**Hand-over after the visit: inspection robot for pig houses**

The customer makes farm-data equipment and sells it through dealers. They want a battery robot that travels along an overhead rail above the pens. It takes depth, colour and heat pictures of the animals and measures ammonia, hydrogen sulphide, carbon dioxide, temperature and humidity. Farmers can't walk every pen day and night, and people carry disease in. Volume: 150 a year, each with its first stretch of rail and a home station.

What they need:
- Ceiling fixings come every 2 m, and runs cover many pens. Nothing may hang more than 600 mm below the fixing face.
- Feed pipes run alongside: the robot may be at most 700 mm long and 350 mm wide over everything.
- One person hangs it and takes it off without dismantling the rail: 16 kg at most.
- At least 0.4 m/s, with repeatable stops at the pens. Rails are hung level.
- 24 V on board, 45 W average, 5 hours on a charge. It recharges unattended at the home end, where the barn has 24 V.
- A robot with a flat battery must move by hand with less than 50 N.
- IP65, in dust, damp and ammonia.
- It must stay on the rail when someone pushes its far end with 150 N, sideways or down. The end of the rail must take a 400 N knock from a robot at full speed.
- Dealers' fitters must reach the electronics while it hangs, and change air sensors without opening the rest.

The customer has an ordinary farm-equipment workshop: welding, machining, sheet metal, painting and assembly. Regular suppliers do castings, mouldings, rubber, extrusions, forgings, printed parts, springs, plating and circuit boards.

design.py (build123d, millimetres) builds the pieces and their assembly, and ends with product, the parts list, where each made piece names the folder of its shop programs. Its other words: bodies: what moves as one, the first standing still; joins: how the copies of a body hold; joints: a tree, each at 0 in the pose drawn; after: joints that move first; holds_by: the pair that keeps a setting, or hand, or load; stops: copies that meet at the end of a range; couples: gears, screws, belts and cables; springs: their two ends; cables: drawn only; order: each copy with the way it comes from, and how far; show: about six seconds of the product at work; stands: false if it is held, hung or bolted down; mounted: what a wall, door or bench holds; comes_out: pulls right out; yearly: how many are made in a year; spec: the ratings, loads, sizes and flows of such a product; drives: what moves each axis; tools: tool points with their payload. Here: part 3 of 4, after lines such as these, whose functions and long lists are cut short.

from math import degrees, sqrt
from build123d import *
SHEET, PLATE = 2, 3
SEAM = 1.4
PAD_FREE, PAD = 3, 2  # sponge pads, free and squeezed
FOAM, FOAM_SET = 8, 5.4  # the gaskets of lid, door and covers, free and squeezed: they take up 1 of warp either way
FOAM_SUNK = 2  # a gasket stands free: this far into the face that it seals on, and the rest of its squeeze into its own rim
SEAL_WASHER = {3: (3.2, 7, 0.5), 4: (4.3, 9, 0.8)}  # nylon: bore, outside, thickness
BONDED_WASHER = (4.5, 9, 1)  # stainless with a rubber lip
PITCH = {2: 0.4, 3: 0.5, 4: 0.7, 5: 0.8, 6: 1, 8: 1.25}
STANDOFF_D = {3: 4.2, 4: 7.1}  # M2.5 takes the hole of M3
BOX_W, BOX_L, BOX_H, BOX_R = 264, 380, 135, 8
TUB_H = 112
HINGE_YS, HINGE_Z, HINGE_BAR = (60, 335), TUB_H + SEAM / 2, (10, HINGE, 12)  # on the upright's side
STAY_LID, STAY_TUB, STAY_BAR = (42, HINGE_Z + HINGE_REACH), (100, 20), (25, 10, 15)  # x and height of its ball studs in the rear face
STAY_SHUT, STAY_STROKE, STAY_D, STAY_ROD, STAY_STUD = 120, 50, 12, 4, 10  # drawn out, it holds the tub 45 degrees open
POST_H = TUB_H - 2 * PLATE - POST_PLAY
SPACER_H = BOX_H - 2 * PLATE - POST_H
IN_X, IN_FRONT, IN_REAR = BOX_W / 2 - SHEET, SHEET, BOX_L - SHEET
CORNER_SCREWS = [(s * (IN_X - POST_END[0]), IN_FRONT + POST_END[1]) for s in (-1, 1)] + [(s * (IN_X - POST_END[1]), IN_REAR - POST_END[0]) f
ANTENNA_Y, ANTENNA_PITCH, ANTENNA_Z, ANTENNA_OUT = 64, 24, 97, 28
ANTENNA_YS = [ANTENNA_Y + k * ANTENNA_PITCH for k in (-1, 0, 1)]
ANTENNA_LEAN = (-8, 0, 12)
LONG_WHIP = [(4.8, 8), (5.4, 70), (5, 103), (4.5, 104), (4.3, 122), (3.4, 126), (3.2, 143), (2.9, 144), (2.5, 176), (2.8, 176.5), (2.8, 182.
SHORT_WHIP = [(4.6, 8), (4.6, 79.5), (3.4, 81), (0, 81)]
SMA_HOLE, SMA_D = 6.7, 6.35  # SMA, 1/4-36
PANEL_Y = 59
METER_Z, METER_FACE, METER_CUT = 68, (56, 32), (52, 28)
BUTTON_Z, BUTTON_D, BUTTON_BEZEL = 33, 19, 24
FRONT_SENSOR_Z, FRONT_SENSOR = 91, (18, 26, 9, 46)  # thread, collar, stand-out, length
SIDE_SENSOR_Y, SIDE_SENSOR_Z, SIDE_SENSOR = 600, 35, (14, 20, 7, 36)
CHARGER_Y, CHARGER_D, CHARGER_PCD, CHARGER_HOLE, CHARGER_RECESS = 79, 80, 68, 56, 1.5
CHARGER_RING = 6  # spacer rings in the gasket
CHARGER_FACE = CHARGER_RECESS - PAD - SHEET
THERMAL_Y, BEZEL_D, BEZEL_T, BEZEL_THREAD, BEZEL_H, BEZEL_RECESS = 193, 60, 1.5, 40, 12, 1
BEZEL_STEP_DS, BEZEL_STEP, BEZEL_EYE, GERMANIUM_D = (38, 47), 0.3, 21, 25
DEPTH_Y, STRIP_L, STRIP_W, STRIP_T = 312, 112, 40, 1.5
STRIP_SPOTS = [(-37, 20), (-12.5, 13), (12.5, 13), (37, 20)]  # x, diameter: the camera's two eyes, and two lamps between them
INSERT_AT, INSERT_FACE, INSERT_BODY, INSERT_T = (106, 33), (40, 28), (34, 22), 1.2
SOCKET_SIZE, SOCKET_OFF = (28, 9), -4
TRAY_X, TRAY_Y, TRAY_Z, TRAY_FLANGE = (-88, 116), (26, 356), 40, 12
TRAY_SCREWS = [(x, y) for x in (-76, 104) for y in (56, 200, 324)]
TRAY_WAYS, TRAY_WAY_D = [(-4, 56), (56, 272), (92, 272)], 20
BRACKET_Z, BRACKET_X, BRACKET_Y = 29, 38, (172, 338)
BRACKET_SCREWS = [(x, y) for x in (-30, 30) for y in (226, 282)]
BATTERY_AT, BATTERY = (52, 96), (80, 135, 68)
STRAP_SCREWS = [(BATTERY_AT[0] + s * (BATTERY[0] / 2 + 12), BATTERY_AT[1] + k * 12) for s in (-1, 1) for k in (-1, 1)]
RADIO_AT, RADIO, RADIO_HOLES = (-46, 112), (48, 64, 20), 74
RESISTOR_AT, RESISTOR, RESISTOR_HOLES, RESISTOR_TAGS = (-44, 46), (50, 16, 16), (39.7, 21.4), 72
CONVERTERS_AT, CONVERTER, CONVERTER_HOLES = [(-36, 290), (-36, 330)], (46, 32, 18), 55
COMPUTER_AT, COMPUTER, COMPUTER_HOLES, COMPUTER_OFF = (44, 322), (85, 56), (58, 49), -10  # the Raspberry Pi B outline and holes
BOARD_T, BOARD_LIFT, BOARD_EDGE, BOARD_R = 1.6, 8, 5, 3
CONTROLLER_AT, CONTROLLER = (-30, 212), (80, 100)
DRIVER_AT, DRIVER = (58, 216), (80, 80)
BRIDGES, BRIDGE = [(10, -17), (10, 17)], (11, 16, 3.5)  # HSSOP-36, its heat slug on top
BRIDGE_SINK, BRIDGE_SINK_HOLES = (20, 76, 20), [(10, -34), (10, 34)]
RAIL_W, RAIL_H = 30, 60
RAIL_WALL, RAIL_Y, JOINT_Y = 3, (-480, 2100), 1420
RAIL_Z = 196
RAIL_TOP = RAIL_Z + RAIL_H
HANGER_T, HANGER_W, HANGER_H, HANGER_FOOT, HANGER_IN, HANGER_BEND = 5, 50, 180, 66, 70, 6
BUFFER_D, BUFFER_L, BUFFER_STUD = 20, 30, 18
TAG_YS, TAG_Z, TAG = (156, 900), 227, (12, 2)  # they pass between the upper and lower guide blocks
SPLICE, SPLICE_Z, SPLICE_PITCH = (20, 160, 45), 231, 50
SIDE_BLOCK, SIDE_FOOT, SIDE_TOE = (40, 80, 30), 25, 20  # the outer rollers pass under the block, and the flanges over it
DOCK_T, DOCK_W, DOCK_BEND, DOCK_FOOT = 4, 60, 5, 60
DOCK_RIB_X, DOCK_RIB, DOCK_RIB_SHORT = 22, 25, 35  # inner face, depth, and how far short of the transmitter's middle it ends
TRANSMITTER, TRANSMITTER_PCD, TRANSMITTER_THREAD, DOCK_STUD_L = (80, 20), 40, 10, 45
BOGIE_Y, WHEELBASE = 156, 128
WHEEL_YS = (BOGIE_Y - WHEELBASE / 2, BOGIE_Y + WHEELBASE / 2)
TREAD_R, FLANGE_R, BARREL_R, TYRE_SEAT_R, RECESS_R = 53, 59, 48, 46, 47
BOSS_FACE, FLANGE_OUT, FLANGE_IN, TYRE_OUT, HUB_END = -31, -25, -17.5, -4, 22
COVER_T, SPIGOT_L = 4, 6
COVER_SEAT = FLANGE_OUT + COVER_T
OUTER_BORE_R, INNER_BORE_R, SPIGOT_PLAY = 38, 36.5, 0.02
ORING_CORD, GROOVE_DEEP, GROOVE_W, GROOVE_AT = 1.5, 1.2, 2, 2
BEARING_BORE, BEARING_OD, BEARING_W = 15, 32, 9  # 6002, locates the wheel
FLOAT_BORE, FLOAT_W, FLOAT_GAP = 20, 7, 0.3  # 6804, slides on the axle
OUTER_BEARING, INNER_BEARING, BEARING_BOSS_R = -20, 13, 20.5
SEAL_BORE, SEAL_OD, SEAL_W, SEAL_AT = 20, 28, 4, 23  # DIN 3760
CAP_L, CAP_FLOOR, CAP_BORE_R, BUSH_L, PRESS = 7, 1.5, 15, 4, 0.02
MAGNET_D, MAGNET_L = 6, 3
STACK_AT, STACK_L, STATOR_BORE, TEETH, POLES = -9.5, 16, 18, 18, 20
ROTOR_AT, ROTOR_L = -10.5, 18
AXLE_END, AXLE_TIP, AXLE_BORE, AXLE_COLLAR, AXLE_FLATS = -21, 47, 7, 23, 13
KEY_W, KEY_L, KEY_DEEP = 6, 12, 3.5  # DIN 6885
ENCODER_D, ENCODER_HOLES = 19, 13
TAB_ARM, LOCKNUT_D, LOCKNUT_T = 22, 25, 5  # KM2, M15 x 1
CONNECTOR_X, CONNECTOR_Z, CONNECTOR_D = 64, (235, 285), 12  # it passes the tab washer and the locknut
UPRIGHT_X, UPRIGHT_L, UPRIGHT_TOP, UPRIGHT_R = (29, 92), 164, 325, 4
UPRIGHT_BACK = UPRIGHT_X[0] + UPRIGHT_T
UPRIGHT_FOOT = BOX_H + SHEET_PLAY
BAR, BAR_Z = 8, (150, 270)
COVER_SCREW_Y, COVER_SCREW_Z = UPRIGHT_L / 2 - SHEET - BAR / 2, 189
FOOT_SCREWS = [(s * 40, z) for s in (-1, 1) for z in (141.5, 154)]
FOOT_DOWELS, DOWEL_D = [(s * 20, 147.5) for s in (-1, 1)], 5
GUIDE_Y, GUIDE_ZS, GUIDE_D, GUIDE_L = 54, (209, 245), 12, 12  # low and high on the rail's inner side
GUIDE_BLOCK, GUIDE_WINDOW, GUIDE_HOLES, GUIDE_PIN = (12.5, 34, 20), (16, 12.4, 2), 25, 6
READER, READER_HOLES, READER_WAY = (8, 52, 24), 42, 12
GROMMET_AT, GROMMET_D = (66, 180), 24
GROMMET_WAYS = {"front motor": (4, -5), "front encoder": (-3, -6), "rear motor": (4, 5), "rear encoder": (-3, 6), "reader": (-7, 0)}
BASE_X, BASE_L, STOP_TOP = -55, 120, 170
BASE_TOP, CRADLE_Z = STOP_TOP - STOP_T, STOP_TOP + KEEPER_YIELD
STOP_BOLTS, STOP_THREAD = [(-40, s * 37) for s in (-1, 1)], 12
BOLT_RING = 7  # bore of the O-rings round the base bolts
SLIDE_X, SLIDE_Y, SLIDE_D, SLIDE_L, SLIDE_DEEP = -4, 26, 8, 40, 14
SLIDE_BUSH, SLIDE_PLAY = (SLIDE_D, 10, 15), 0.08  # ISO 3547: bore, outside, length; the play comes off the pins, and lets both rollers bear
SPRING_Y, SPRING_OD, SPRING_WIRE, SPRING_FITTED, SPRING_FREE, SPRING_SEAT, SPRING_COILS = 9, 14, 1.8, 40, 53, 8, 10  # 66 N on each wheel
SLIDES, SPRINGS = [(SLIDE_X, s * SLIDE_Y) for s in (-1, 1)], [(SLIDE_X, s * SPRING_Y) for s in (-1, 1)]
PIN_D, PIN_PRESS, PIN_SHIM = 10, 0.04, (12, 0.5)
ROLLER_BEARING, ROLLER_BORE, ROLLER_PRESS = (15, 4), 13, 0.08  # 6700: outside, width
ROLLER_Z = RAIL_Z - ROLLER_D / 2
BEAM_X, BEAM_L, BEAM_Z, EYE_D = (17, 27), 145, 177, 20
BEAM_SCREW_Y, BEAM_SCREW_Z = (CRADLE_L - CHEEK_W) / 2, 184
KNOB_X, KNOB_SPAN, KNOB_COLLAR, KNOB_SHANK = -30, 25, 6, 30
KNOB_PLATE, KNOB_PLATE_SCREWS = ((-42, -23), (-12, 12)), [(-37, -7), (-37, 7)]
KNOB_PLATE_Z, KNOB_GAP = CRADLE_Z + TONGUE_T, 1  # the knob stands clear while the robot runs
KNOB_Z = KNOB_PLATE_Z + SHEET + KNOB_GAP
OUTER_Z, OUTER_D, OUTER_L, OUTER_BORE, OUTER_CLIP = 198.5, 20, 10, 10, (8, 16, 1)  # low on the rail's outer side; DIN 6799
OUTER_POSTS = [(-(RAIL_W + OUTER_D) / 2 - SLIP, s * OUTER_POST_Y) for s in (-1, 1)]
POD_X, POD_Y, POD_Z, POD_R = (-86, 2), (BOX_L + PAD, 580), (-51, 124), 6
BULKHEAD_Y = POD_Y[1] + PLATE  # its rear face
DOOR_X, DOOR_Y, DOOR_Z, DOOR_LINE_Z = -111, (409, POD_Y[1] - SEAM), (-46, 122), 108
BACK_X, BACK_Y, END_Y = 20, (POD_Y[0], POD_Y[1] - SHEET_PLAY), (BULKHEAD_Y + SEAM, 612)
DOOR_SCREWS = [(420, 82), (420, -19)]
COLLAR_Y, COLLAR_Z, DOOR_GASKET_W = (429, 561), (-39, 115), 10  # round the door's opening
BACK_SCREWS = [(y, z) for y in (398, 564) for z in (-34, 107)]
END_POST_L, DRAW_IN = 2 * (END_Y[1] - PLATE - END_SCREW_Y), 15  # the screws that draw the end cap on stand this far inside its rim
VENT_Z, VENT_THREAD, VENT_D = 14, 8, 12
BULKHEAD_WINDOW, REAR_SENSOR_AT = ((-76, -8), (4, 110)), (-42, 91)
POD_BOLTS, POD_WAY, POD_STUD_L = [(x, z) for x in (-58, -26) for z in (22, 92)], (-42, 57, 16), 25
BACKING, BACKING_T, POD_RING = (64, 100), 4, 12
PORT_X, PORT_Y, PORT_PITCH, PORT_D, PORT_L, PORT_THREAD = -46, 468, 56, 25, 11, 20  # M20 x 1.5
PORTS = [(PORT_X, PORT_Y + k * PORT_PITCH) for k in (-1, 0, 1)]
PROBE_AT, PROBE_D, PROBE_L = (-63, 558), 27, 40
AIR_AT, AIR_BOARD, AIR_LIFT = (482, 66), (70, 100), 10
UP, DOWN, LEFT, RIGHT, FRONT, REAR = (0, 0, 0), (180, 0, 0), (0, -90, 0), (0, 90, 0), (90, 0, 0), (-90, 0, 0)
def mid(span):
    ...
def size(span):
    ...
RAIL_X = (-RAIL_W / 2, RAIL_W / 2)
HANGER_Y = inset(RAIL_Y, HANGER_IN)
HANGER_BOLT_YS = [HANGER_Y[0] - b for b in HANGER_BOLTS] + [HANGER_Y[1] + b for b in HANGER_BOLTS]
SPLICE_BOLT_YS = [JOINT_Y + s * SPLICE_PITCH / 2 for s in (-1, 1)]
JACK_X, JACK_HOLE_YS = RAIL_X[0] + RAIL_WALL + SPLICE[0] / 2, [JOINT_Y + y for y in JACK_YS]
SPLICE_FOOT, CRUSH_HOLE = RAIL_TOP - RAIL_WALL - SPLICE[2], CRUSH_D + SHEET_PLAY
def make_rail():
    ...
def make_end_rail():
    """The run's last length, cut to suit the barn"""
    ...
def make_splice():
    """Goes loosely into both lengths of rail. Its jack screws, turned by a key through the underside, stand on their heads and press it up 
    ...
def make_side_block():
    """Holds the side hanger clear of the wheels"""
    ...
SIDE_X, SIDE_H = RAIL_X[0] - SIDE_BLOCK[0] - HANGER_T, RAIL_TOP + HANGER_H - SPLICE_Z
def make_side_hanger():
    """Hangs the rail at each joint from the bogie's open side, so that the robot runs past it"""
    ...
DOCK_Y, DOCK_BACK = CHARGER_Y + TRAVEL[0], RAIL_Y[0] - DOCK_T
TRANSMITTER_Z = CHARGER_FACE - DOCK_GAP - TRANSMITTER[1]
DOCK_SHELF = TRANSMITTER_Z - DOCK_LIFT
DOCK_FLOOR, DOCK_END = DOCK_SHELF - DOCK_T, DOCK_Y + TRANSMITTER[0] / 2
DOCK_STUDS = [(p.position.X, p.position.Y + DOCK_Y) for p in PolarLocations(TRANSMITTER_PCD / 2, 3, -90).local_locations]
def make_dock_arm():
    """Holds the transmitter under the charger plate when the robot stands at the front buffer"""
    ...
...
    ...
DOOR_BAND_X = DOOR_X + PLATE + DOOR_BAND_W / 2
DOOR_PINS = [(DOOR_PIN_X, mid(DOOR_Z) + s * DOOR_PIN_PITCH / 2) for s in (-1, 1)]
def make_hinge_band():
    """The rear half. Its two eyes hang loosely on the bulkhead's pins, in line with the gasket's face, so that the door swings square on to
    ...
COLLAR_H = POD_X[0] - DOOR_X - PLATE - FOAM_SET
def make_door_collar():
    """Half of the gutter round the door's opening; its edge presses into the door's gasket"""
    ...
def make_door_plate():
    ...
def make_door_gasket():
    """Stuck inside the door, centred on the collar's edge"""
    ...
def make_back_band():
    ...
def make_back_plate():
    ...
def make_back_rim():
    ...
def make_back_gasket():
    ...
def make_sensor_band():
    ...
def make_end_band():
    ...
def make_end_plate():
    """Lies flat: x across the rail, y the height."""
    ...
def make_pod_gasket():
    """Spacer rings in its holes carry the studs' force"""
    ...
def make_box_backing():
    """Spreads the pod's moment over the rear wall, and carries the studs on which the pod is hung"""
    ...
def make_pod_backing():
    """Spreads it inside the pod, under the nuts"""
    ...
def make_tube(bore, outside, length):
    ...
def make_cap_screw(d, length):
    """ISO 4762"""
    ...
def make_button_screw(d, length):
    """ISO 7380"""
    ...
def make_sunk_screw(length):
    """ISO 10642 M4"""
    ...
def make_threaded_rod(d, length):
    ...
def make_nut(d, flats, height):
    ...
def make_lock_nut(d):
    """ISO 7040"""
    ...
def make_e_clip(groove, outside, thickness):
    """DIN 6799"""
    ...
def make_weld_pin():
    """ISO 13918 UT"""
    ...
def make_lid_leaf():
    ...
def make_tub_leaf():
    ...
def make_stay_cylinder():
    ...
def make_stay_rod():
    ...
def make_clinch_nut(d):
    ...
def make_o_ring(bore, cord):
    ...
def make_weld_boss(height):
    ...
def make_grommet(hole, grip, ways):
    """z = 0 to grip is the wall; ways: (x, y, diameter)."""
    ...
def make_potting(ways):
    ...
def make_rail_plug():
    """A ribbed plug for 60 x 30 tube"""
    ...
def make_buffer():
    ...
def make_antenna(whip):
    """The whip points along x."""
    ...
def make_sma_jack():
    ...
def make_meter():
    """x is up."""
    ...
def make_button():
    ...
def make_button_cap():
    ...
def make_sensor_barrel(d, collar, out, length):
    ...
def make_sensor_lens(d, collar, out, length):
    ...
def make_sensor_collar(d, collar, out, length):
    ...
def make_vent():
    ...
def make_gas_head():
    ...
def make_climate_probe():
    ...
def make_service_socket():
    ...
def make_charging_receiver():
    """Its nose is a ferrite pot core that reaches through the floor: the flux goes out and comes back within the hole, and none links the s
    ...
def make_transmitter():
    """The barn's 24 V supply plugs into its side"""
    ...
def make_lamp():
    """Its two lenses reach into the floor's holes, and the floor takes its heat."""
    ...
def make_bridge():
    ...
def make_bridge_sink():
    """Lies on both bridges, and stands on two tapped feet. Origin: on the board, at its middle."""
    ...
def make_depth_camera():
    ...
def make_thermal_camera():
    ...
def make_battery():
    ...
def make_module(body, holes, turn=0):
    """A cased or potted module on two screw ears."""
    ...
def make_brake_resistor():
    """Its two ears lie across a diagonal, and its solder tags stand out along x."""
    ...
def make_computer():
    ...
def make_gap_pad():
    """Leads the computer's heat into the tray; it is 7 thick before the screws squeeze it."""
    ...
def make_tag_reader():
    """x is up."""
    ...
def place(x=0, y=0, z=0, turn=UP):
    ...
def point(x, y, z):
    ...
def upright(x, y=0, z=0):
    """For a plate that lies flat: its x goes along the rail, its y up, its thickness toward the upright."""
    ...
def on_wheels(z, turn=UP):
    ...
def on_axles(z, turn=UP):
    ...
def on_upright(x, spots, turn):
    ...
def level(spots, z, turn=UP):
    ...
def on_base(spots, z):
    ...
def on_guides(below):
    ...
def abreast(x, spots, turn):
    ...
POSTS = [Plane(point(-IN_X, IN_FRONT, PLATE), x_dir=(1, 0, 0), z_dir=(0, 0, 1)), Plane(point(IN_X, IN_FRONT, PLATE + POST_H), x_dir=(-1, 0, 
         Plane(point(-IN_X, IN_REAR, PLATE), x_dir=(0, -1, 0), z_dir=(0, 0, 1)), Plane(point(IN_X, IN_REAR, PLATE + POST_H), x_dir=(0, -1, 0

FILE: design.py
HANGERS = [place(0, HANGER_Y[0], RAIL_TOP, (0, 0, 180)), place(0, HANGER_Y[1], RAIL_TOP)]
HANGER_SPOTS = [(0, y) for y in HANGER_BOLT_YS]
HANGER_NUTS = level(HANGER_SPOTS[:2], RAIL_Z - DOCK_T, DOWN) + level(HANGER_SPOTS[2:], RAIL_Z, DOWN)
SPLICE_BOLTS = abreast(SIDE_X, [(y, SPLICE_Z) for y in SPLICE_BOLT_YS], LEFT)
ROLLER_BEARINGS = [place(x, y, ROLLER_Z, RIGHT) for y in WHEEL_YS for x in (ROLLER_X, ROLLER_X + ROLLER_L - ROLLER_BEARING[1])]
DOCK_SEATS = level(DOCK_STUDS, DOCK_SHELF) + level(DOCK_STUDS, DOCK_FLOOR, DOWN)
HINGES = abreast(BOX_X[1], [(y, HINGE_Z) for y in HINGE_YS], RIGHT)
STAY_ENDS = [Plane(point(a[0], BOX_L, a[1]), x_dir=(b[0] - a[0], 0, b[1] - a[1]), z_dir=(0, 1, 0)).location for a, b in ((STAY_LID, STAY_TUB), (STAY_TUB, STAY_LID))]
LID_RIM_Z, END_BOSS_H = TUB_H + FOAM_SET, END_Y[1] - PLATE - END_POST_L - BULKHEAD_Y
BOARD_Z = TRAY_Z - SHEET + BOARD_LIFT
AIR_X = POD_X[1] - AIR_LIFT
BEZEL_Z = BEZEL_RECESS - BEZEL_T
MOTOR_D, ENCODER_CABLE_D, READER_D, POD_CABLE_D, SENSOR_CABLE_D, BREATHER_D = 3.4, 2.6, 3, 4.5, 2.5, 3
MOTOR_OFF, ENCODER_OFF = -1.5, 1.9  # side by side in the axle's bore
GROMMET_HOLES = [(x, y, d) for (x, y), d in zip(GROMMET_WAYS.values(), (MOTOR_D, ENCODER_CABLE_D, MOTOR_D, ENCODER_CABLE_D, READER_D))]
SMA_PLACES = [place(BOX_X[0], y, ANTENNA_Z, LEFT) for y in ANTENNA_YS]
FRONT_SENSOR_PLACE = place(0, 0, FRONT_SENSOR_Z, FRONT)
SIDE_SENSOR_PLACE = place(DOOR_X, SIDE_SENSOR_Y, SIDE_SENSOR_Z, LEFT)
REAR_SENSOR_PLACE = place(REAR_SENSOR_AT[0], END_Y[1], REAR_SENSOR_AT[1], REAR)
BUTTON_PLACE = place(BOX_X[0], PANEL_Y, BUTTON_Z, LEFT)
VENT_PLACE = place(DOOR_X, SIDE_SENSOR_Y, VENT_Z, LEFT)
BEHIND = Location((0, 0, -SHEET), DOWN)  # a back nut
HEADS = level(PORTS + [PROBE_AT], POD_Z[0], DOWN)
LID_SCREWS, WALL_SCREWS = level(CORNER_SCREWS, BOX_H), [place() * s for s in wall_screws()]
POD_SCREWS, END_SCREWS = abreast(DOOR_X, DOOR_SCREWS, LEFT) + abreast(BACK_X, BACK_SCREWS, RIGHT), [place() * s for s in end_screws()]
CHARGER_SCREWS = level(charger_screws(), CHARGER_FACE, DOWN)


def on_washers(d, places):
    return [spot * Pos(0, 0, SEAL_WASHER[d][2]) for spot in places]


def across(y, spots, turn):
    return [place(x, y, z, turn) for x, z in spots]


def pod_joint(y, turn):
    return across(y, POD_BOLTS, turn)


def copies(piece, places):
    return [spot * piece for spot in places]


if __name__ == "__main__":
    long_antenna, gas_head, weld_pin, m5_washer = make_antenna(LONG_WHIP), make_gas_head(), make_weld_pin(), make_tube(5.3, 10, 1)
    m3_button, m4_button, m4_long, m4_washer = make_button_screw(3, 6), make_button_screw(4, 8), make_button_screw(4, 10), make_tube(*SEAL_WASHER[4])
    assembly = Compound(children=[
        place(z=RAIL_Z) * make_rail(),  # Rail-1
        place(z=RAIL_Z) * make_end_rail(),  # End rail-1
        place(JACK_X, JOINT_Y, SPLICE_FOOT) * make_splice(),  # Splice-1
        *copies(make_cap_screw(6, 16), [place(JACK_X, y, RAIL_Z + RAIL_WALL + 6, DOWN) for y in JACK_HOLE_YS]),  # Jack screw
        place(RAIL_X[0] - SIDE_BLOCK[0] / 2, JOINT_Y, SPLICE_Z) * make_side_block(),  # Side block-1
        place(0, JOINT_Y, SPLICE_Z) * make_side_hanger(),  # Side hanger-1
        *copies(make_cap_screw(8, 65), SPLICE_BOLTS),  # Splice bolt
        *copies(make_rail_plug(), [place(0, y, mid((RAIL_Z, RAIL_TOP)), turn) for y, turn in zip(RAIL_Y, (FRONT, REAR))]),  # Rail plug
        *copies(make_hanger(), HANGERS),  # Hanger
        *copies(make_crush_sleeve(), level(HANGER_SPOTS, RAIL_Z + RAIL_WALL)),  # Crush sleeve
        *copies(make_cap_screw(6, 80), level(HANGER_SPOTS, RAIL_TOP + HANGER_T)),  # Hanger bolt
        *copies(make_tube(6.4, 12, 1.6), HANGER_NUTS),  # Hanger washer
        *copies(make_lock_nut(6), [spot * Pos(0, 0, 1.6) for spot in HANGER_NUTS]),  # Hanger nut
        place() * make_dock_arm(),  # Dock arm-1
        *copies(make_dock_rib(), [upright(x) for x in (-DOCK_RIB_X - PLATE, DOCK_RIB_X)]),  # Dock rib
        place(0, DOCK_Y, TRANSMITTER_Z) * make_transmitter(),  # Charging transmitter-1
        *copies(make_threaded_rod(5, DOCK_STUD_L), level(DOCK_STUDS, TRANSMITTER_Z + TRANSMITTER_THREAD - 1)),  # Dock stud
        *copies(m5_washer, DOCK_SEATS),  # Dock washer
        *copies(make_nut(5, 8, 4.7), [spot * Pos(0, 0, 1) for spot in DOCK_SEATS]),  # Dock nut
        *copies(make_buffer(), [h * Location((0, 0, TREAD_R), FRONT) for h in HANGERS]),  # Buffer
        *copies(make_lock_nut(6), [h * Location((0, HANGER_T, TREAD_R), REAR) for h in HANGERS]),  # Buffer nut
        *copies(make_tube(0, *TAG), [place(RAIL_W / 2, y, TAG_Z, RIGHT) for y in TAG_YS]),  # Stop tag

        *copies(make_hub(), on_wheels(0)),  # Hub
        *copies(make_tyre(), on_wheels(0)),  # Tyre
        *copies(make_rotor(), on_wheels(ROTOR_AT)),  # Rotor
        *copies(make_outer_cover(), on_wheels(0)),  # Outer cover
        *copies(make_inner_cover(), on_wheels(0)),  # Inner cover
        *copies(make_o_ring(2 * (OUTER_BORE_R - ORING_CORD), ORING_CORD), on_wheels(COVER_SEAT + GROOVE_AT + GROOVE_W / 2)),  # Outer O-ring
        *copies(make_o_ring(2 * (INNER_BORE_R - ORING_CORD), ORING_CORD), on_wheels(HUB_END - GROOVE_AT - GROOVE_W / 2)),  # Inner O-ring
        *copies(make_cap_screw(3, 10), [w * s for w in on_wheels(0) for s in cover_screws(FLANGE_OUT, DOWN)]),  # Face screw
        *copies(make_button_screw(3, 10), [w * s for w in on_wheels(0) for s in cover_screws(HUB_END + COVER_T)]),  # Cover screw
        *copies(make_tube(21, BEARING_OD, BEARING_W), on_wheels(INNER_BEARING)),  # Bearing outer ring
        *copies(make_tube(BEARING_BORE, 20.4, BEARING_W), on_wheels(INNER_BEARING)),  # Bearing inner ring
        *copies(make_tube(24.4, BEARING_OD, FLOAT_W), on_wheels(OUTER_BEARING)),  # Floating bearing outer ring
        *copies(make_tube(FLOAT_BORE, 23.8, FLOAT_W), on_wheels(OUTER_BEARING)),  # Floating bearing inner ring
        *copies(make_lip_seal(), on_wheels(SEAL_AT)),  # Lip seal
        *copies(make_cap(), on_wheels(BOSS_FACE)),  # Hub cap
        *copies(make_magnet_bush(), on_wheels(BOSS_FACE + CAP_FLOOR)),  # Magnet bush
        *copies(make_tube(0, MAGNET_D, MAGNET_L), on_wheels(BOSS_FACE + CAP_FLOOR + BUSH_L - MAGNET_L)),  # Encoder magnet
        *copies(make_axle(), on_axles(0)),  # Axle
        *copies(make_potting([(MOTOR_OFF, MOTOR_D), (ENCODER_OFF, ENCODER_CABLE_D)]), on_wheels(AXLE_TIP)),  # Axle potting
        *copies(make_key(), [w * Pos(STATOR_BORE / 2 - KEY_DEEP, 0, 0) for w in on_axles(KEY_AT)]),  # Stator key
        *copies(make_stator(), on_axles(STACK_AT)),  # Stator
        *copies(make_winding(), on_axles(STACK_AT)),  # Winding
        *copies(make_encoder_board(), on_axles(AXLE_END, DOWN)),  # Encoder board
        *copies(make_cap_screw(2, 5), [w * Pos(s * ENCODER_HOLES / 2, 0, BOARD_T) for w in on_axles(AXLE_END, DOWN) for s in (-1, 1)]),  # Encoder screw
        *copies(make_axle_spacer(), on_wheels(INNER_BEARING + BEARING_W)),  # Axle spacer
        *copies(make_tab_washer(), on_wheels(UPRIGHT_BACK)),  # Tab washer
        *copies(m4_button, on_upright(UPRIGHT_BACK + SHEET, UPRIGHT_HOLES["tab"], RIGHT)),  # Tab screw
        *copies(make_locknut(), on_wheels(UPRIGHT_BACK + SHEET)),  # Axle locknut
        *copies(make_tube(0, CONNECTOR_D, size(CONNECTOR_Z)), [place(CONNECTOR_X, y, CONNECTOR_Z[0]) for y in WHEEL_YS]),  # Wheel connector

        upright(UPRIGHT_X[0], BOGIE_Y) * make_upright_plate(),  # Upright plate-1
        place(0, BOGIE_Y, UPRIGHT_FOOT) * make_upright_cover(),  # Upright cover-1
        place(0, BOGIE_Y, UPRIGHT_TOP - PLATE) * make_upright_top(),  # Upright top-1
        *copies(make_cover_bar(), [place(UPRIGHT_BACK + BAR / 2, BOGIE_Y + s * COVER_SCREW_Y, BAR_Z[0]) for s in (-1, 1)]),  # Cover bar
        *copies(weld_pin, [place(UPRIGHT_X[0] + x, BOGIE_Y + y, UPRIGHT_TOP - PLATE, DOWN) for y, _, x in COVER_PIN_HOLES]),  # Cover pin
        *copies(make_cap_screw(3, 16), on_upright(UPRIGHT_X[0], UPRIGHT_HOLES["cover"], LEFT)),  # Upright screw
        *copies(make_cap_screw(6, 20), on_upright(UPRIGHT_BACK, FOOT_SCREWS, RIGHT)),  # Foot screw
        *copies(make_tube(0, DOWEL_D, 16), on_upright(UPRIGHT_X[0] - DOWEL_DEEP + 0.5, FOOT_DOWELS, RIGHT)),  # Foot dowel
        *copies(make_guide_block(), on_guides(GUIDE_BLOCK[2] / 2)),  # Guide block
        *copies(make_cap_screw(4, 16), on_upright(UPRIGHT_BACK, UPRIGHT_HOLES["guide"], RIGHT)),  # Guide block screw
        *copies(make_guide_roller(), on_guides(GUIDE_L / 2)),  # Guide roller
        *copies(make_tube(0, GUIDE_PIN, GUIDE_BLOCK[2]), on_guides(GUIDE_BLOCK[2] / 2)),  # Guide pin
        place(UPRIGHT_X[0], BOGIE_Y, TAG_Z, LEFT) * make_tag_reader(),  # Tag reader-1
        *copies(make_cap_screw(3, 12), on_upright(UPRIGHT_X[0] - READER[0] + 3, UPRIGHT_HOLES["reader"], LEFT)),  # Reader screw

        place(0, BOGIE_Y, BOX_H) * make_keeper_base(),  # Keeper base-1
        *copies(make_o_ring(BOLT_RING, ORING_CORD), level(LID_BOLTS, BOX_H + GROOVE_DEEP / 2)),  # Base O-ring
        *copies(make_tube(SPRING_OD - 2 * SPRING_WIRE, SPRING_OD, SPRING_FITTED), on_base(SPRINGS, SPRING_FLOOR)),  # Keeper spring
        place(0, BOGIE_Y, CRADLE_Z) * make_cradle(),  # Cradle-1
        *copies(make_slide_pin(), on_base(SLIDES, BASE_TOP - SLIDE_DEEP + 0.5)),  # Slide pin
        *copies(make_tube(*SLIDE_BUSH), on_base(SLIDES, CRADLE_Z + 0.5)),  # Slide bush
        upright(BEAM_X[0], BOGIE_Y, ROLLER_Z) * make_roller_beam(),  # Roller beam-1
        *copies(make_cap_screw(5, 16), on_upright(BEAM_X[1] - BEAM_BORE[1], [(s * BEAM_SCREW_Y, BEAM_SCREW_Z) for s in (-1, 1)], RIGHT)),  # Beam screw
        *copies(make_roller_pin(), [place(0, y, ROLLER_Z, RIGHT) for y in WHEEL_YS]),  # Roller pin
        *copies(make_keeper_roller(), [place(ROLLER_X, y, ROLLER_Z, RIGHT) for y in WHEEL_YS]),  # Keeper roller
        *copies(make_tube(12.8, *ROLLER_BEARING), ROLLER_BEARINGS),  # Roller bearing outer ring
        *copies(make_tube(PIN_D, 12.2, ROLLER_BEARING[1]), ROLLER_BEARINGS),  # Roller bearing inner ring
        *copies(make_tube(PIN_D + 0.1, *PIN_SHIM), [place(BEAM_X[0], y, ROLLER_Z, LEFT) for y in WHEEL_YS]),  # Roller shim
        place(0, BOGIE_Y, BASE_TOP) * make_keeper_stop(),  # Keeper stop-1
        *copies(make_cap_screw(6, 20), on_base(STOP_BOLTS, STOP_TOP)),  # Stop bolt
        *copies(make_outer_post(), on_base(OUTER_POSTS, STOP_TOP)),  # Outer post
        *copies(make_outer_roller(), on_base(OUTER_POSTS, OUTER_Z)),  # Outer roller
        *copies(make_e_clip(*OUTER_CLIP), on_base(OUTER_POSTS, STOP_TOP + CLIP_GROOVE[0])),  # Outer clip
        place(0, BOGIE_Y, KNOB_PLATE_Z) * make_knob_plate(),  # Knob plate-1
        *copies(make_cap_screw(4, 6), on_base(KNOB_PLATE_SCREWS, KNOB_PLATE_Z + SHEET)),  # Knob plate screw
        place(KNOB_X, BOGIE_Y, KNOB_Z) * make_wing_screw(),  # Knob-1

        place(z=BOX_H - PLATE) * make_lid_plate(),  # Lid plate-1
        place(z=TUB_H + SEAM) * make_front_skirt(),  # Front skirt-1
        place(z=TUB_H + SEAM) * make_rear_skirt(),  # Rear skirt-1
        place(z=BOX_H - PLATE) * make_stiffener(),  # Lid stiffener-1
        *copies(make_cap_screw(6, 20), level(LID_BOLTS, BOX_H - 2 * PLATE, DOWN)),  # Base bolt
        place(*GROMMET_AT, BOX_H - PLATE) * make_grommet(GROMMET_D, PLATE, GROMMET_HOLES),  # Lid grommet-1
        *copies(make_tube(*BONDED_WASHER), LID_SCREWS),  # Lid washer
        *copies(make_button_screw(4, 40), [spot * Pos(0, 0, BONDED_WASHER[2]) for spot in LID_SCREWS]),  # Lid screw
        place(z=TUB_H - FOAM_SUNK) * make_lid_gasket(),  # Lid gasket-1
        *copies(make_lid_leaf(), [spot * Rot(0, 0, 180) for spot in HINGES]),  # Lid leaf
        *copies(make_tub_leaf(), HINGES),  # Tub leaf
        *copies(make_hinge_bar(), abreast(IN_X, [(y, z) for z in HINGE_SCREW_ZS for y in HINGE_YS], RIGHT)),  # Hinge bar
        *copies(m4_long, abreast(BOX_X[1] + SHEET, [(y, z) for z in HINGE_SCREW_ZS for y in HINGE_SCREW_YS], RIGHT)),  # Hinge screw
        STAY_ENDS[0] * make_stay_cylinder(),  # Stay cylinder-1
        STAY_ENDS[1] * make_stay_rod(),  # Stay rod-1
        *copies(make_stay_bar(), across(IN_REAR, (STAY_TUB, STAY_LID), REAR)),  # Stay bar

        place() * make_floor(),  # Floor-1
        place() * make_front_wall(),  # Front wall-1
        place() * make_rear_wall(),  # Rear wall-1
        *copies(make_rim(), [place(z=z) for z in (TUB_H - PLATE, LID_RIM_Z)]),  # Rim
        *copies(make_corner_post(), [p.location for p in POSTS]),  # Corner post
        *copies(make_sunk_screw(12), level(CORNER_SCREWS, 0, DOWN)),  # Floor screw
        *copies(m4_washer, WALL_SCREWS),  # Wall washer
        *copies(m4_long, on_washers(4, WALL_SCREWS)),  # Wall screw
        *copies(make_tube(4.3, 7, SPACER_H), level(CORNER_SCREWS, PLATE + POST_H)),  # Lid spacer
        *copies(make_weld_boss(TRAY_Z - SHEET - PLATE), level(TRAY_SCREWS, PLATE)),  # Tray boss
        *copies(make_weld_boss(BRACKET_Z - PLATE), level(BRACKET_SCREWS, PLATE)),  # Bracket boss

        place(0, CHARGER_Y, CHARGER_RECESS - PAD_FREE) * make_charger_gasket(),  # Charger gasket-1
        *copies(make_tube(3.2, CHARGER_RING, PAD), level(charger_screws(), CHARGER_RECESS - PAD)),  # Charger ring
        place(0, CHARGER_Y, CHARGER_FACE) * make_charger_plate(),  # Charger plate-1
        place(0, CHARGER_Y, PLATE) * make_charging_receiver(),  # Charging receiver-1
        *copies(make_tube(*SEAL_WASHER[3]), CHARGER_SCREWS),  # Charger washer
        *copies(make_button_screw(3, 12), on_washers(3, CHARGER_SCREWS)),  # Charger screw
        place(0, THERMAL_Y, BEZEL_Z) * make_thermal_bezel(),  # Thermal bezel-1
        place(0, THERMAL_Y, BEZEL_Z + GERMANIUM_Z) * make_tube(0, GERMANIUM_D, 2),  # Germanium window-1
        place(0, THERMAL_Y, PLATE) * make_nut(BEZEL_THREAD, 46, 6),  # Bezel nut-1
        place(0, DEPTH_Y) * make_window_strip(),  # Window strip-1
        *copies(make_tube(0, STRIP_SPOTS[0][1], STRIP_T), level([(x, DEPTH_Y) for x, d in STRIP_SPOTS[::3]], 0)),  # Large window
        *copies(make_tube(0, STRIP_SPOTS[1][1], STRIP_T), level([(x, DEPTH_Y) for x, d in STRIP_SPOTS[1:3]], 0)),  # Small window
        place(0, DEPTH_Y, PLATE) * make_lamp(),  # Lamp-1
        place(*INSERT_AT) * make_corner_insert(),  # Corner insert-1
        place(INSERT_AT[0], INSERT_AT[1] + SOCKET_OFF, SOCKET_IN) * make_service_socket(),  # Service socket-1
        place(z=BRACKET_Z) * make_camera_bracket(),  # Camera bracket-1
        place(0, DEPTH_Y, BRACKET_Z, DOWN) * make_depth_camera(),  # Depth camera-1
        place(0, THERMAL_Y, BRACKET_Z, DOWN) * make_thermal_camera(),  # Thermal camera-1
        *copies(m3_button, level(DEPTH_SCREWS + THERMAL_SCREWS, BRACKET_Z + SHEET)),  # Camera screw
        *copies(m4_button, level(BRACKET_SCREWS, BRACKET_Z + SHEET)),  # Bracket screw

        place(z=TRAY_Z) * make_tray(),  # Tray-1
        *copies(m4_button, level(TRAY_SCREWS, TRAY_Z)),  # Tray screw
        *copies(make_grommet(TRAY_WAY_D, SHEET, [(0, 0, 14)]), level(TRAY_WAYS, TRAY_Z - SHEET)),  # Tray grommet
        *copies(make_tube(3, STANDOFF_D[3], BOARD_LIFT), level(BOARD_POSTS, TRAY_Z - SHEET)),  # Board standoff
        *copies(make_tube(2.5, STANDOFF_D[3], BOARD_LIFT), level(COMPUTER_POSTS, TRAY_Z - SHEET)),  # Computer standoff

        *copies(make_clinch_nut(3), level(MODULE_SCREWS, TRAY_Z - SHEET, DOWN)),  # Module nut
        *copies(make_clinch_nut(4), level(STRAP_SCREWS, TRAY_Z - SHEET, DOWN)),  # Strap nut
        place(*CONTROLLER_AT, BOARD_Z) * make_controller_board(),  # Controller board-1
        place(*DRIVER_AT, BOARD_Z) * make_driver_board(),  # Driver board-1
        *copies(make_bridge(), [place(*DRIVER_AT, BOARD_Z + BOARD_T) * Pos(*spot) for spot in BRIDGES]),  # Bridge
        place(*DRIVER_AT, BOARD_Z + BOARD_T) * make_bridge_sink(),  # Bridge heat sink-1
        *copies(m3_button, [place(*DRIVER_AT, BOARD_Z) * Location(spot, DOWN) for spot in BRIDGE_SINK_HOLES]),  # Heat sink screw
        place(*COMPUTER_MIDDLE, TRAY_Z) * make_gap_pad(),  # Gap pad-1
        place(*COMPUTER_AT, BOARD_Z) * make_computer(),  # Computer-1
        *copies(make_button_screw(2.5, 6), level(COMPUTER_POSTS, BOARD_Z + BOARD_T)),  # Computer screw
        *copies(m3_button, level(BOARD_POSTS, BOARD_Z + BOARD_T) + abreast(AIR_X - BOARD_T, AIR_POSTS, LEFT)),  # Board screw
        place(*RADIO_AT, TRAY_Z) * make_module(RADIO, RADIO_HOLES, 90),  # Radio-1
        place(*CONVERTERS_AT[0], TRAY_Z) * make_module(CONVERTER, CONVERTER_HOLES),  # Converter 5 V-1
        place(*CONVERTERS_AT[1], TRAY_Z) * make_module(CONVERTER, CONVERTER_HOLES),  # Converter 12 V-1
        place(*RESISTOR_AT, TRAY_Z) * make_brake_resistor(),  # Brake resistor-1
        *copies(m3_button, level(MODULE_SCREWS, TRAY_Z + SHEET)),  # Module screw
        place(*BATTERY_AT, TRAY_Z) * make_battery_pad(),  # Battery pad-1
        place(*BATTERY_AT, TRAY_Z + PAD) * make_battery(),  # Battery-1
        place(*BATTERY_AT, TRAY_Z) * make_battery_strap(),  # Battery strap-1
        *copies(m4_button, level(STRAP_SCREWS, TRAY_Z + SHEET)),  # Strap screw

        *copies(make_sma_jack(), SMA_PLACES),  # Antenna jack
        *copies(make_nut(SMA_D, 8, 2), SMA_PLACES),  # Antenna nut
        *copies(long_antenna, [SMA_PLACES[k] * Rot(0, 0, ANTENNA_LEAN[k]) for k in (0, 2)]),  # Long antenna
        SMA_PLACES[1] * Rot(0, 0, ANTENNA_LEAN[1]) * make_antenna(SHORT_WHIP),  # Short antenna-1
        place(BOX_X[0], PANEL_Y, METER_Z, LEFT) * make_meter(),  # Battery meter-1
        BUTTON_PLACE * make_button(),  # Button-1
        BUTTON_PLACE * make_button_cap(),  # Button cap-1
        BUTTON_PLACE * BEHIND * make_nut(BUTTON_D, 22, 3),  # Button nut-1
        FRONT_SENSOR_PLACE * make_sensor_barrel(*FRONT_SENSOR),  # Front sensor-1
        FRONT_SENSOR_PLACE * make_sensor_lens(*FRONT_SENSOR),  # Front sensor lens-1
        FRONT_SENSOR_PLACE * make_sensor_collar(*FRONT_SENSOR),  # Front sensor collar-1
        FRONT_SENSOR_PLACE * BEHIND * make_nut(FRONT_SENSOR[0], 24, 4),  # Front sensor nut-1

        place() * make_pod_sleeve(),  # Pod sleeve-1
        place(z=POD_Z[1] - SHEET) * make_pod_roof(),  # Pod roof-1
        upright(POD_X[0]) * make_door_frame(),  # Door frame-1
        upright(SLEEVE_X[1]) * make_back_frame(),  # Back frame-1
        place(0, BULKHEAD_Y, 0, FRONT) * make_bulkhead(),  # Bulkhead-1
        *copies(make_weld_boss(END_BOSS_H), across(BULKHEAD_Y, DRAW_SCREWS, REAR)),  # End boss
        *copies(weld_pin, across(POD_Y[1], DOOR_PINS, FRONT)),  # Door pin
        *copies(make_door_collar(), [upright(POD_X[0] - COLLAR_H / 2, mid(COLLAR_Y), mid(COLLAR_Z)) * Rot(a, 0, 0) for a in (0, 180)]),  # Door collar
        *copies(make_weld_boss(COLLAR_H + FOAM_SET), abreast(POD_X[0], DOOR_SCREWS, LEFT)),  # Door standoff
        place(0, POD_Y[0], 0, FRONT) * make_pod_gasket(),  # Pod gasket-1
        *copies(make_tube(5.3, POD_RING, PAD), pod_joint(POD_Y[0], FRONT)),  # Pod ring
        place(0, IN_REAR, 0, FRONT) * make_box_backing(),  # Box backing-1
        place(0, POD_Y[0] + SHEET + BACKING_T, 0, FRONT) * make_pod_backing(),  # Pod backing-1
        *copies(make_tube(0, 5, POD_STUD_L), pod_joint(IN_REAR - BACKING_T, REAR)),  # Pod stud
        *copies(m5_washer, pod_joint(POD_Y[0] + SHEET + BACKING_T, REAR)),  # Pod nut washer
        *copies(make_lock_nut(5), pod_joint(POD_Y[0] + SHEET + BACKING_T + 1, REAR)),  # Pod nut
        place(POD_WAY[0], IN_REAR - BACKING_T, POD_WAY[1], REAR) * make_grommet(POD_WAY[2], 2 * (BACKING_T + SHEET) + PAD, [(0, 0, POD_CABLE_D), (0, 5, BREATHER_D)]),  # Pod grommet-1
        upright(DOOR_X) * make_door_plate(),  # Door plate-1
        upright(DOOR_BAND_X, mid(DOOR_Y), mid(DOOR_Z)) * Rot(0, 0, 90) * make_door_band(),  # Door band-1
        upright(DOOR_BAND_X, mid(DOOR_Y), mid(DOOR_Z)) * Rot(0, 0, -90) * make_hinge_band(),  # Hinge band-1
        upright(DOOR_X + PLATE) * make_door_gasket(),  # Door gasket-1
        upright(BACK_X - PLATE) * make_back_plate(),  # Back plate-1
        *copies(make_back_band(), [upright(BACK_X - PLATE - BACK_BAND_W / 2, mid(BACK_Y), mid(POD_Z)) * Rot(a, 0, 0) for a in (0, 180)]),  # Back band
        upright(POD_X[1] + FOAM_SET) * make_back_rim(),  # Back rim-1
        upright(POD_X[1] - FOAM_SUNK) * make_back_gasket(),  # Back gasket-1
        *copies(make_tube(4, STANDOFF_D[4], BACK_X - POD_X[1]), abreast(SLEEVE_X[1], BACK_SCREWS, RIGHT)),  # Back standoff
        place(0, END_Y[1], 0, FRONT) * make_end_plate(),  # End plate-1
        place() * make_sensor_band(),  # Sensor band-1
        place() * make_end_band(),  # End band-1
        place(0, BULKHEAD_Y + FOAM_SET + SHEET, 0, FRONT) * make_end_rim(),  # End rim-1
        place(0, BULKHEAD_Y - FOAM_SUNK + FOAM, 0, FRONT) * make_end_gasket(),  # End gasket-1
        *copies(make_end_post(), [place() * s for s in end_screws(SHEET)]),  # End post
        *copies(m4_washer, POD_SCREWS + END_SCREWS + across(END_Y[1], DRAW_SCREWS, REAR)),  # Pod washer
        *copies(make_button_screw(4, 12), on_washers(4, POD_SCREWS)),  # Pod screw
        *copies(m4_button, on_washers(4, END_SCREWS)),  # End cap screw
        *copies(make_button_screw(4, 25), on_washers(4, across(END_Y[1], DRAW_SCREWS, REAR))),  # Draw screw
        *copies(make_tube(3, STANDOFF_D[3], AIR_LIFT), abreast(POD_X[1], AIR_POSTS, LEFT)),  # Air board standoff
        place(AIR_X, *AIR_AT, LEFT) * make_air_board(),  # Air board-1
        HEADS[0] * gas_head,  # Ammonia head-1
        HEADS[1] * gas_head,  # Hydrogen sulphide head-1
        HEADS[2] * gas_head,  # Carbon dioxide head-1
        HEADS[3] * make_climate_probe(),  # Climate probe-1
        *copies(make_o_ring(PORT_THREAD, ORING_CORD), [h * Pos(0, 0, ORING_CORD / 2) for h in HEADS]),  # Head O-ring
        *copies(make_nut(PORT_THREAD, 24, 5), [h * BEHIND for h in HEADS]),  # Head nut
        SIDE_SENSOR_PLACE * make_sensor_barrel(*SIDE_SENSOR),  # Side sensor-1
        SIDE_SENSOR_PLACE * make_sensor_lens(*SIDE_SENSOR),  # Side sensor lens-1
        SIDE_SENSOR_PLACE * make_sensor_collar(*SIDE_SENSOR),  # Side sensor collar-1
        SIDE_SENSOR_PLACE * BEHIND * make_nut(SIDE_SENSOR[0], 17, 4),  # Side sensor nut-1
        REAR_SENSOR_PLACE * make_sensor_barrel(*SIDE_SENSOR),  # Rear sensor-1
        REAR_SENSOR_PLACE * make_sensor_lens(*SIDE_SENSOR),  # Rear sensor lens-1
        REAR_SENSOR_PLACE * make_sensor_collar(*SIDE_SENSOR),  # Rear sensor collar-1
        REAR_SENSOR_PLACE * Location((0, 0, -PLATE), DOWN) * make_nut(SIDE_SENSOR[0], 17, 4),  # Rear sensor nut-1
        VENT_PLACE * make_vent(),  # Vent-1
        VENT_PLACE * BEHIND * make_nut(VENT_THREAD, 13, 4),  # Vent nut-1
    ])


# ---------------------------------------------------------------- the product

PAINT, BLACK, BLACK_PLASTIC = "#8497a0 paint", "#1c1c1e anodised aluminium", "#1e1e20 plastic"
SHEET_ALU, BAR_ALU, SECTION_ALU = "aluminium 5052-H32", "aluminium 6061-T6", "aluminium 6063-T6"
STAINLESS, TURNING_STAINLESS, ACETAL = "stainless steel 304", "stainless steel 303", "acetal (POM)"


def made(material, finish, *names, **more):
    return {n: {"folder": n.lower().replace(" ", "_"), "material": material, "finish": finish, **more} for n in names}


def standard(what, *names, finish="stainless steel"):
    return {n: {"bought": what, "finish": finish} for n in names}


def unit(name, what, finish, material, grams, *threads):
    return {name: {"bought": what, "finish": finish, "material": material, "grams": grams, **({"threads": list(threads)} if threads else {})}}


def thread(male, d, pitch, z0, z1, x=0, y=0):
    return {"male": male, "d": d, "pitch": pitch, "from": [x, y, z0], "to": [x, y, z1]}


def weld_boss(name, height, grams):
    return unit(name, f"tapped weld boss M4 8x{height:g}", "aluminium", SHEET_ALU, grams, thread(False, 4, PITCH[4], height - 10, height))


def sensor_set(name, sizes, grams):
    d, collar, out, length = sizes
    what = f"infrared obstacle sensor M{d}, 10-30 V 0.5 W"
    return {**unit(name, what, "chrome", "brass", grams, thread(True, d, 1, out + 0.5 - length, out + 0.5)),
            **unit(name + " lens", what, "#9c1858 plastic", "PC", 1),
            **unit(name + " collar", f"sealing collar nut M{d}x1", BLACK_PLASTIC, "PA6", 3, thread(False, d, 1, 0, out)),
            **unit(name + " nut", f"lock nut M{d}x1", "nickel", "brass", grams / 7, thread(False, d, 1, 0, 4))}


def each(name, first, last=None):
    """each("Pin", 3) is Pin-1 to Pin-3; each("Pin", 4, 6) is Pin-4 to Pin-6."""
    first, last = (first, last) if last else (1, first)
    return [f"{name}-{k}" for k in range(first, last + 1)]


def of(k, *names):
    return [f"{name}-{k}" for name in names]


def joined(kind, host, *others):
    return [[other, host, kind] for other in others]


def put(names, way=None, travel=40):
    step = {"put": [names] if isinstance(names, str) else names}
    return {**step, "from": way, "travel": travel} if way else step


def steer(names, *path):
    return {**put(names), "path": list(path)}


def group(name, *steps):
    return {"group": name, "steps": list(steps)}


TOP, BELOW, OUTBOARD, INBOARD, AHEAD, ASTERN = [0, 0, 1], [0, 0, -1], [-1, 0, 0], [1, 0, 0], [0, -1, 0], [0, 1, 0]
ENDS = {1: "front", 2: "rear"}
GUIDE_NAMES = {**ENDS, 3: "upper front", 4: "upper rear"}
HEAD_NAMES = of(1, "Ammonia head", "Hydrogen sulphide head", "Carbon dioxide head", "Climate probe")
HEAD_THREAD, STAY_STUD_THREAD = thread(True, PORT_THREAD, 1.5, -11, 0), thread(True, 5, PITCH[5], -STAY_STUD, 0)
BUTTON = "latching push button switch 19 mm, IP67, 36 V 5 A"
BUTT_HINGE = "butt hinge 40 x 40 x 2, stainless"
STAY = "lid damper 12 x 120, stroke 50, damped outward, 180 N, stainless, with end stop and M5 ball studs"
FRAMELESS = "frameless outrunner motor 24 V 60 W, 18 slots, 20 poles, N42SH magnets, 0.75 N m/A, with a 130 C thermal cut-out in its star point"

pieces = {
    **made(SECTION_ALU, "#aeb0b4 anodised aluminium", "Rail", "End rail"),
    **made("structural steel S355", "zinc steel", "Hanger", "Side hanger"),
    **made(BAR_ALU, BLACK, "Hub", "Outer cover", "Inner cover", "Keeper base", "Cradle", "Keeper stop", "Guide block", "Roller beam"),
    **made(TURNING_STAINLESS, "blackened steel", "Roller pin"),
    **made(BAR_ALU, "#6a6d70 anodised aluminium", "Thermal bezel", threads=[thread(True, BEZEL_THREAD, 1.5, BEZEL_T + 2.5, BEZEL_H)]),
    **made(BAR_ALU, "aluminium", "Magnet bush"),
    **made("TPU", "#202022 plastic", "Tyre"),
    **made("stainless steel 430", "#1c1c1e paint", "Hub cap"),
    **made(TURNING_STAINLESS, "stainless steel", "Axle", "Axle spacer", "Outer post", "Slide pin"),
    **made(STAINLESS, "stainless steel", "Tab washer", "Knob plate", "Keeper spring"),
    **made(ACETAL, BLACK_PLASTIC, "Keeper roller", "Guide roller"),
    **made(ACETAL, "#a4a5a8 plastic", "Charger plate", "Outer roller"),
    **made(BAR_ALU, PAINT, "Upright plate"),
    **made(SECTION_ALU, PAINT, "Cover bar"),
    **made(SECTION_ALU, "aluminium", "Corner post", "End post", "Hinge bar", "Stay bar", "Crush sleeve", "Splice", "Side block"),
    **made(SHEET_ALU, PAINT, "Upright cover", "Upright top", "Lid plate", "Front skirt", "Rear skirt", "Floor", "Front wall", "Rear wall", "Rim", "Window strip", "Pod sleeve", "Pod roof",
           "Door frame", "Back frame", "Bulkhead", "Door collar", "Door plate", "Door band", "Hinge band", "Back plate", "Back band", "Back rim", "End plate", "Sensor band", "End band", "End rim"),
    **made(SHEET_ALU, "aluminium", "Lid stiffener", "Tray", "Camera bracket", "Battery strap", "Box backing", "Pod backing", "Dock arm", "Dock rib"),
    **made("foam", "black foam", "Lid gasket", "Door gasket", "Back gasket", "End gasket", "Charger gasket", "Pod gasket", "Battery pad"),  # closed-cell EPDM sponge
    **made("PA12", PAINT, "Corner insert"),
    **made("FR4", "green", "Controller board", "Driver board", "Air board", "Encoder board"),

    **standard("ISO4762 M6x80", "Hanger bolt"), **standard("ISO4762 M8x65", "Splice bolt"), **standard("ISO7089 M6", "Hanger washer"), **standard("ISO7040 M6", "Hanger nut", "Buffer nut"),
    **standard("ISO4762 M6x16", "Jack screw"), **standard("ROD M5x45", "Dock stud"), **standard("ISO4032 M5", "Dock nut"),
    **standard("ISO4762 M3x10", "Face screw"), **standard("ISO7380 M3x10", "Cover screw"), **standard("ISO4762 M2x5", "Encoder screw"), **standard("ISO4762 M3x16", "Upright screw"),
    **standard("ISO7380 M4x8", "Tab screw", "Bracket screw", "Tray screw", "Strap screw", "End cap screw"), **standard("ISO7380 M4x10", "Wall screw", "Hinge screw"),
    **standard("ISO7380 M4x12", "Pod screw"), **standard("ISO7380 M4x25", "Draw screw"), **standard("ISO7380 M4x40", "Lid screw"), **standard("ISO7380 M3x12", "Charger screw"),
    **standard("ISO4762 M6x20", "Stop bolt", finish="blackened steel"), **standard("DIN6799 8", "Outer clip"),
    **standard("NYLON M4", "Wall washer", "Pod washer", finish="#c8cacc plastic"), **standard("NYLON M3", "Charger washer", finish=BLACK_PLASTIC),
    **standard("ISO7380 M3x6", "Camera screw", "Board screw", "Module screw", "Heat sink screw"), **standard("ISO7380 M2.5x6", "Computer screw"), **standard("ISO10642 M4x12", "Floor screw"),
    **standard("ISO4762 M6x20", "Foot screw", "Base bolt"), **standard("ISO4762 M4x16", "Guide block screw"), **standard("ISO4762 M3x12", "Reader screw"),
    **standard("ISO4762 M4x6", "Knob plate screw"), **standard("ISO4762 M5x16", "Beam screw"),
    **standard("STUD M5x25", "Pod stud"), **standard("ISO7089 M5", "Pod nut washer", "Dock washer"), **standard("ISO7040 M5", "Pod nut"),
    **standard("ISO2338 5x16", "Foot dowel"), **standard("ISO2338 6x20", "Guide pin"), **standard("ISO4035 M8", "Vent nut"),
    **standard("CLINCH M3", "Module nut"), **standard("CLINCH M4", "Strap nut"),
    **standard("STANDOFF M2.5x8", "Computer standoff"), **standard("STANDOFF M3x8", "Board standoff"), **standard("STANDOFF M3x10", "Air board standoff"), **standard("STANDOFF M4x18", "Back standoff"),
    **standard("BEARING 6002", "Bearing outer ring", "Bearing inner ring", finish="steel"), **standard("BEARING 6804", "Floating bearing outer ring", "Floating bearing inner ring", finish="steel"),
    **standard("MAGNET 6x3", "Encoder magnet", finish="nickel"), **standard("ORING 7x1.5", "Base O-ring", finish="black rubber"),
    **standard("ORING 73x1.5", "Outer O-ring", finish="black rubber"), **standard("ORING 70x1.5", "Inner O-ring", finish="black rubber"), **standard("ORING 20x1.5", "Head O-ring", finish="black rubber"),

    **unit("Buffer", "rubber buffer 20 x 30 with stud M6x18", "black rubber", "rubber NR", 18, thread(True, 6, 1, -BUFFER_STUD, 0)),
    **unit("Rail plug", "ribbed tube plug 60 x 30", BLACK_PLASTIC, "LDPE", 8),
    **unit("Stop tag", "on-metal RFID tag 12 x 2", BLACK_PLASTIC, "epoxy", 0.5),
    **unit("Stator", "stator of " + FRAMELESS, "steel", "electrical steel", 244),
    **unit("Winding", "stator of " + FRAMELESS, "copper", "copper", 107),
    **unit("Rotor", "magnet ring of " + FRAMELESS, "nickel", "steel", 147),
    **unit("Stator key", "parallel key DIN 6885 A 6x6x12", "steel", "steel C45", 3),
    **unit("Lip seal", "shaft seal 20x28x4 NBR", "black rubber", "rubber NBR", 2),
    **unit("Axle locknut", "locknut KM2 M15x1", "stainless steel", STAINLESS, 11, thread(False, BEARING_BORE, 1, 0, LOCKNUT_T)),
    **unit("Axle potting", "neutral-cure silicone sealant", "black rubber", "silicone", 0.3),
    **unit("Wheel connector", "round in-line connector 12 x 50, keyed, IP67, 3 x 10 A, 5 signal pins and a screen pin", BLACK_PLASTIC, "PA6", 10),
    **unit("Slide bush", "wrapped plain bush ISO 3547 8x10x15, bronze lined with PTFE", "bronze", "phosphor bronze", 3.5),
    **unit("Roller bearing outer ring", "sealed ball bearing 6700-2RS 10x15x4, stainless", "stainless steel", "stainless steel 420", 1.1),
    **unit("Roller bearing inner ring", "sealed ball bearing 6700-2RS 10x15x4, stainless", "stainless steel", "stainless steel 420", 0.9),
    **unit("Roller shim", "shim ring 10 x 12 x 0.5", "stainless steel", STAINLESS, 0.1),
    **unit("Knob", "wing screw M5x30 with nylon locking patch", BLACK_PLASTIC, STAINLESS, 8, thread(True, 5, PITCH[5], -KNOB_SHANK, 0)),
    **unit("Tag reader", "RFID reader, potted, RS-485, 24 V 1 W", BLACK_PLASTIC, "PBT", 20),
    **unit("Lid grommet", "slit sealing grommet 24 mm, five ways", "black rubber", "rubber EPDM", 4),
    **unit("Tray grommet", "grommet 20 x 14", "black rubber", "rubber EPDM", 1),
    **unit("Pod grommet", "slit grommet 16 mm, two ways", "black rubber", "rubber EPDM", 4),
    **unit("Lid washer", "bonded sealing washer M4, stainless with an EPDM lip", "stainless steel", STAINLESS, 0.3),
    **unit("Lid leaf", BUTT_HINGE, "stainless steel", STAINLESS, 19), **unit("Tub leaf", BUTT_HINGE, "stainless steel", STAINLESS, 16),
    **unit("Stay cylinder", STAY, "stainless steel", STAINLESS, 45, STAY_STUD_THREAD), **unit("Stay rod", STAY, "stainless steel", STAINLESS, 20, STAY_STUD_THREAD),
    **unit("Lid spacer", "weld sleeve 4.3 x 7 x 24", "aluminium", SHEET_ALU, 1.5),
    **weld_boss("Tray boss", TRAY_Z - SHEET - PLATE, 4), **weld_boss("Bracket boss", BRACKET_Z - PLATE, 3),
    **weld_boss("Door standoff", COLLAR_H + FOAM_SET, 2.6), **weld_boss("End boss", END_BOSS_H, 1.3),
    **unit("Charger ring", "spacer ring 3.2 x 6 x 2", BLACK_PLASTIC, "PA6", 0.05),
    **unit("Pod ring", "spacer ring 5.3 x 12 x 2", "aluminium", "aluminium", 0.5),
    **unit("Gap pad", "thermal gap pad 40 x 34, tacky, 5 W/mK", "grey rubber", "silicone", 22),
    **unit("Cover pin", "weld pin ISO 13918 UT 4x8", "aluminium", SHEET_ALU, 0.3), **unit("Door pin", "weld pin ISO 13918 UT 4x8", "aluminium", SHEET_ALU, 0.3),
    **unit("Brake resistor", "wirewound resistor in aluminium housing, 3.9 ohm, rated 50 W, with thermal paste", "gold", "aluminium", 30),
    **unit("Bridge", "three-phase bridge DRV8332DKD", BLACK_PLASTIC, "epoxy", 2),
    **unit("Bridge heat sink", "extruded heat sink 76 x 20 x 20, 9 K/W, with two M3 feet and thermal paste", BLACK, "aluminium", 42, *[thread(False, 3, PITCH[3], 0, 6, x, y) for x, y in BRIDGE_SINK_HOLES]),
    **unit("Lamp", "LED lamp module, two white LEDs with driver, 24 V 2 W", "aluminium", "aluminium", 10),
    **unit("Charging transmitter", "inductive charging transmitter with ferrite pot core, potted, 24 V 70 W, gap to 8 mm, M12 supply socket", BLACK_PLASTIC, "epoxy", 230,
           *[thread(False, 5, PITCH[5], 0, TRANSMITTER_THREAD, x, y - DOCK_Y) for x, y in DOCK_STUDS]),
    **unit("Charging receiver", "inductive charging receiver with ferrite pot core, potted, 29.4 V 2 A", BLACK_PLASTIC, "epoxy", 160, *[thread(False, 3, PITCH[3], 0, 8, x, y - CHARGER_Y) for x, y in charger_screws()]),
    **unit("Germanium window", "germanium window 25 x 2", "#3a3c40 glass", "germanium", 5),
    **unit("Bezel nut", "gland lock nut M40x1.5", BLACK_PLASTIC, "PA6", 4, thread(False, BEZEL_THREAD, 1.5, 0, 6)),
    **unit("Large window", "coated glass window 20 x 1.5", "clear", "glass", 1),
    **unit("Small window", "opal glass diffuser 13 x 1.5", "white glass", "glass", 0.5),
    **unit("Service socket", "sealed USB-C service socket", BLACK_PLASTIC, "PBT", 6),
    **unit("Depth camera", "stereo depth and colour camera, USB 5 V 3 W", "aluminium", "aluminium", 72, *[thread(False, 3, PITCH[3], 0, 5, x) for x, y in DEPTH_SCREWS]),
    **unit("Thermal camera", "thermal camera 256 x 192, USB 5 V 0.5 W", BLACK, "aluminium", 20, *[thread(False, 3, PITCH[3], 0, 5, x) for x, y in THERMAL_SCREWS]),
    **unit("Computer", "ARM single-board computer with heat sink, 12 V 12 W", "#2a2d30 plastic", "aluminium", 85),
    **unit("Radio", "4G and Wi-Fi router module, 5 V 4 W", "aluminium", "aluminium", 90),
    **unit("Converter 12 V", "DC-DC converter 24 V to 12 V 3 A, potted", BLACK_PLASTIC, "epoxy", 55),
    **unit("Converter 5 V", "DC-DC converter 12 V to 5 V 3 A, potted", BLACK_PLASTIC, "epoxy", 55),
    **unit("Battery", "lithium-ion battery 7S4P 25.2 V 10 Ah with protection board (BMS) and thermistor", "#2456a6 plastic", "PVC", 1500),
    **unit("Antenna jack", "SMA bulkhead jack, IP67", "gold", "brass", 4, thread(True, SMA_D, 0.706, -SHEET, 9)),
    **unit("Antenna nut", "SMA nut 1/4-36", "gold", "brass", 0.5, thread(False, SMA_D, 0.706, 0, 2)),
    **unit("Long antenna", "elbow whip antenna 4G, SMA", "#262628 plastic", "TPE", 20, thread(False, SMA_D, 0.706, 2.4, 9)),
    **unit("Short antenna", "elbow whip antenna Wi-Fi, SMA", "#262628 plastic", "TPE", 10, thread(False, SMA_D, 0.706, 2.4, 9)),
    **unit("Battery meter", "battery meter, clip-in, IP65, 8-70 V 0.1 W", "#28282a plastic", "ABS", 20),
    **unit("Button", BUTTON, "stainless steel", STAINLESS, 24, thread(True, BUTTON_D, 1, -16, 0)),
    **unit("Button cap", BUTTON, "#d8322a plastic", "PC", 2),
    **unit("Button nut", "lock nut M19x1", "nickel", "brass", 3, thread(False, BUTTON_D, 1, 0, 3)),
    **sensor_set("Front sensor", FRONT_SENSOR, 40), **sensor_set("Side sensor", SIDE_SENSOR, 22), **sensor_set("Rear sensor", SIDE_SENSOR, 22),
    **unit("Ammonia head", "ammonia sensor head M20, 5 V", BLACK_PLASTIC, "POM", 22, HEAD_THREAD),
    **unit("Hydrogen sulphide head", "hydrogen sulphide sensor head M20, 5 V", BLACK_PLASTIC, "POM", 22, HEAD_THREAD),
    **unit("Carbon dioxide head", "carbon dioxide sensor head M20, 5 V", BLACK_PLASTIC, "POM", 22, HEAD_THREAD),
    **unit("Climate probe", "temperature and humidity sensor probe M20, 5 V", BLACK_PLASTIC, "POM", 35, HEAD_THREAD),
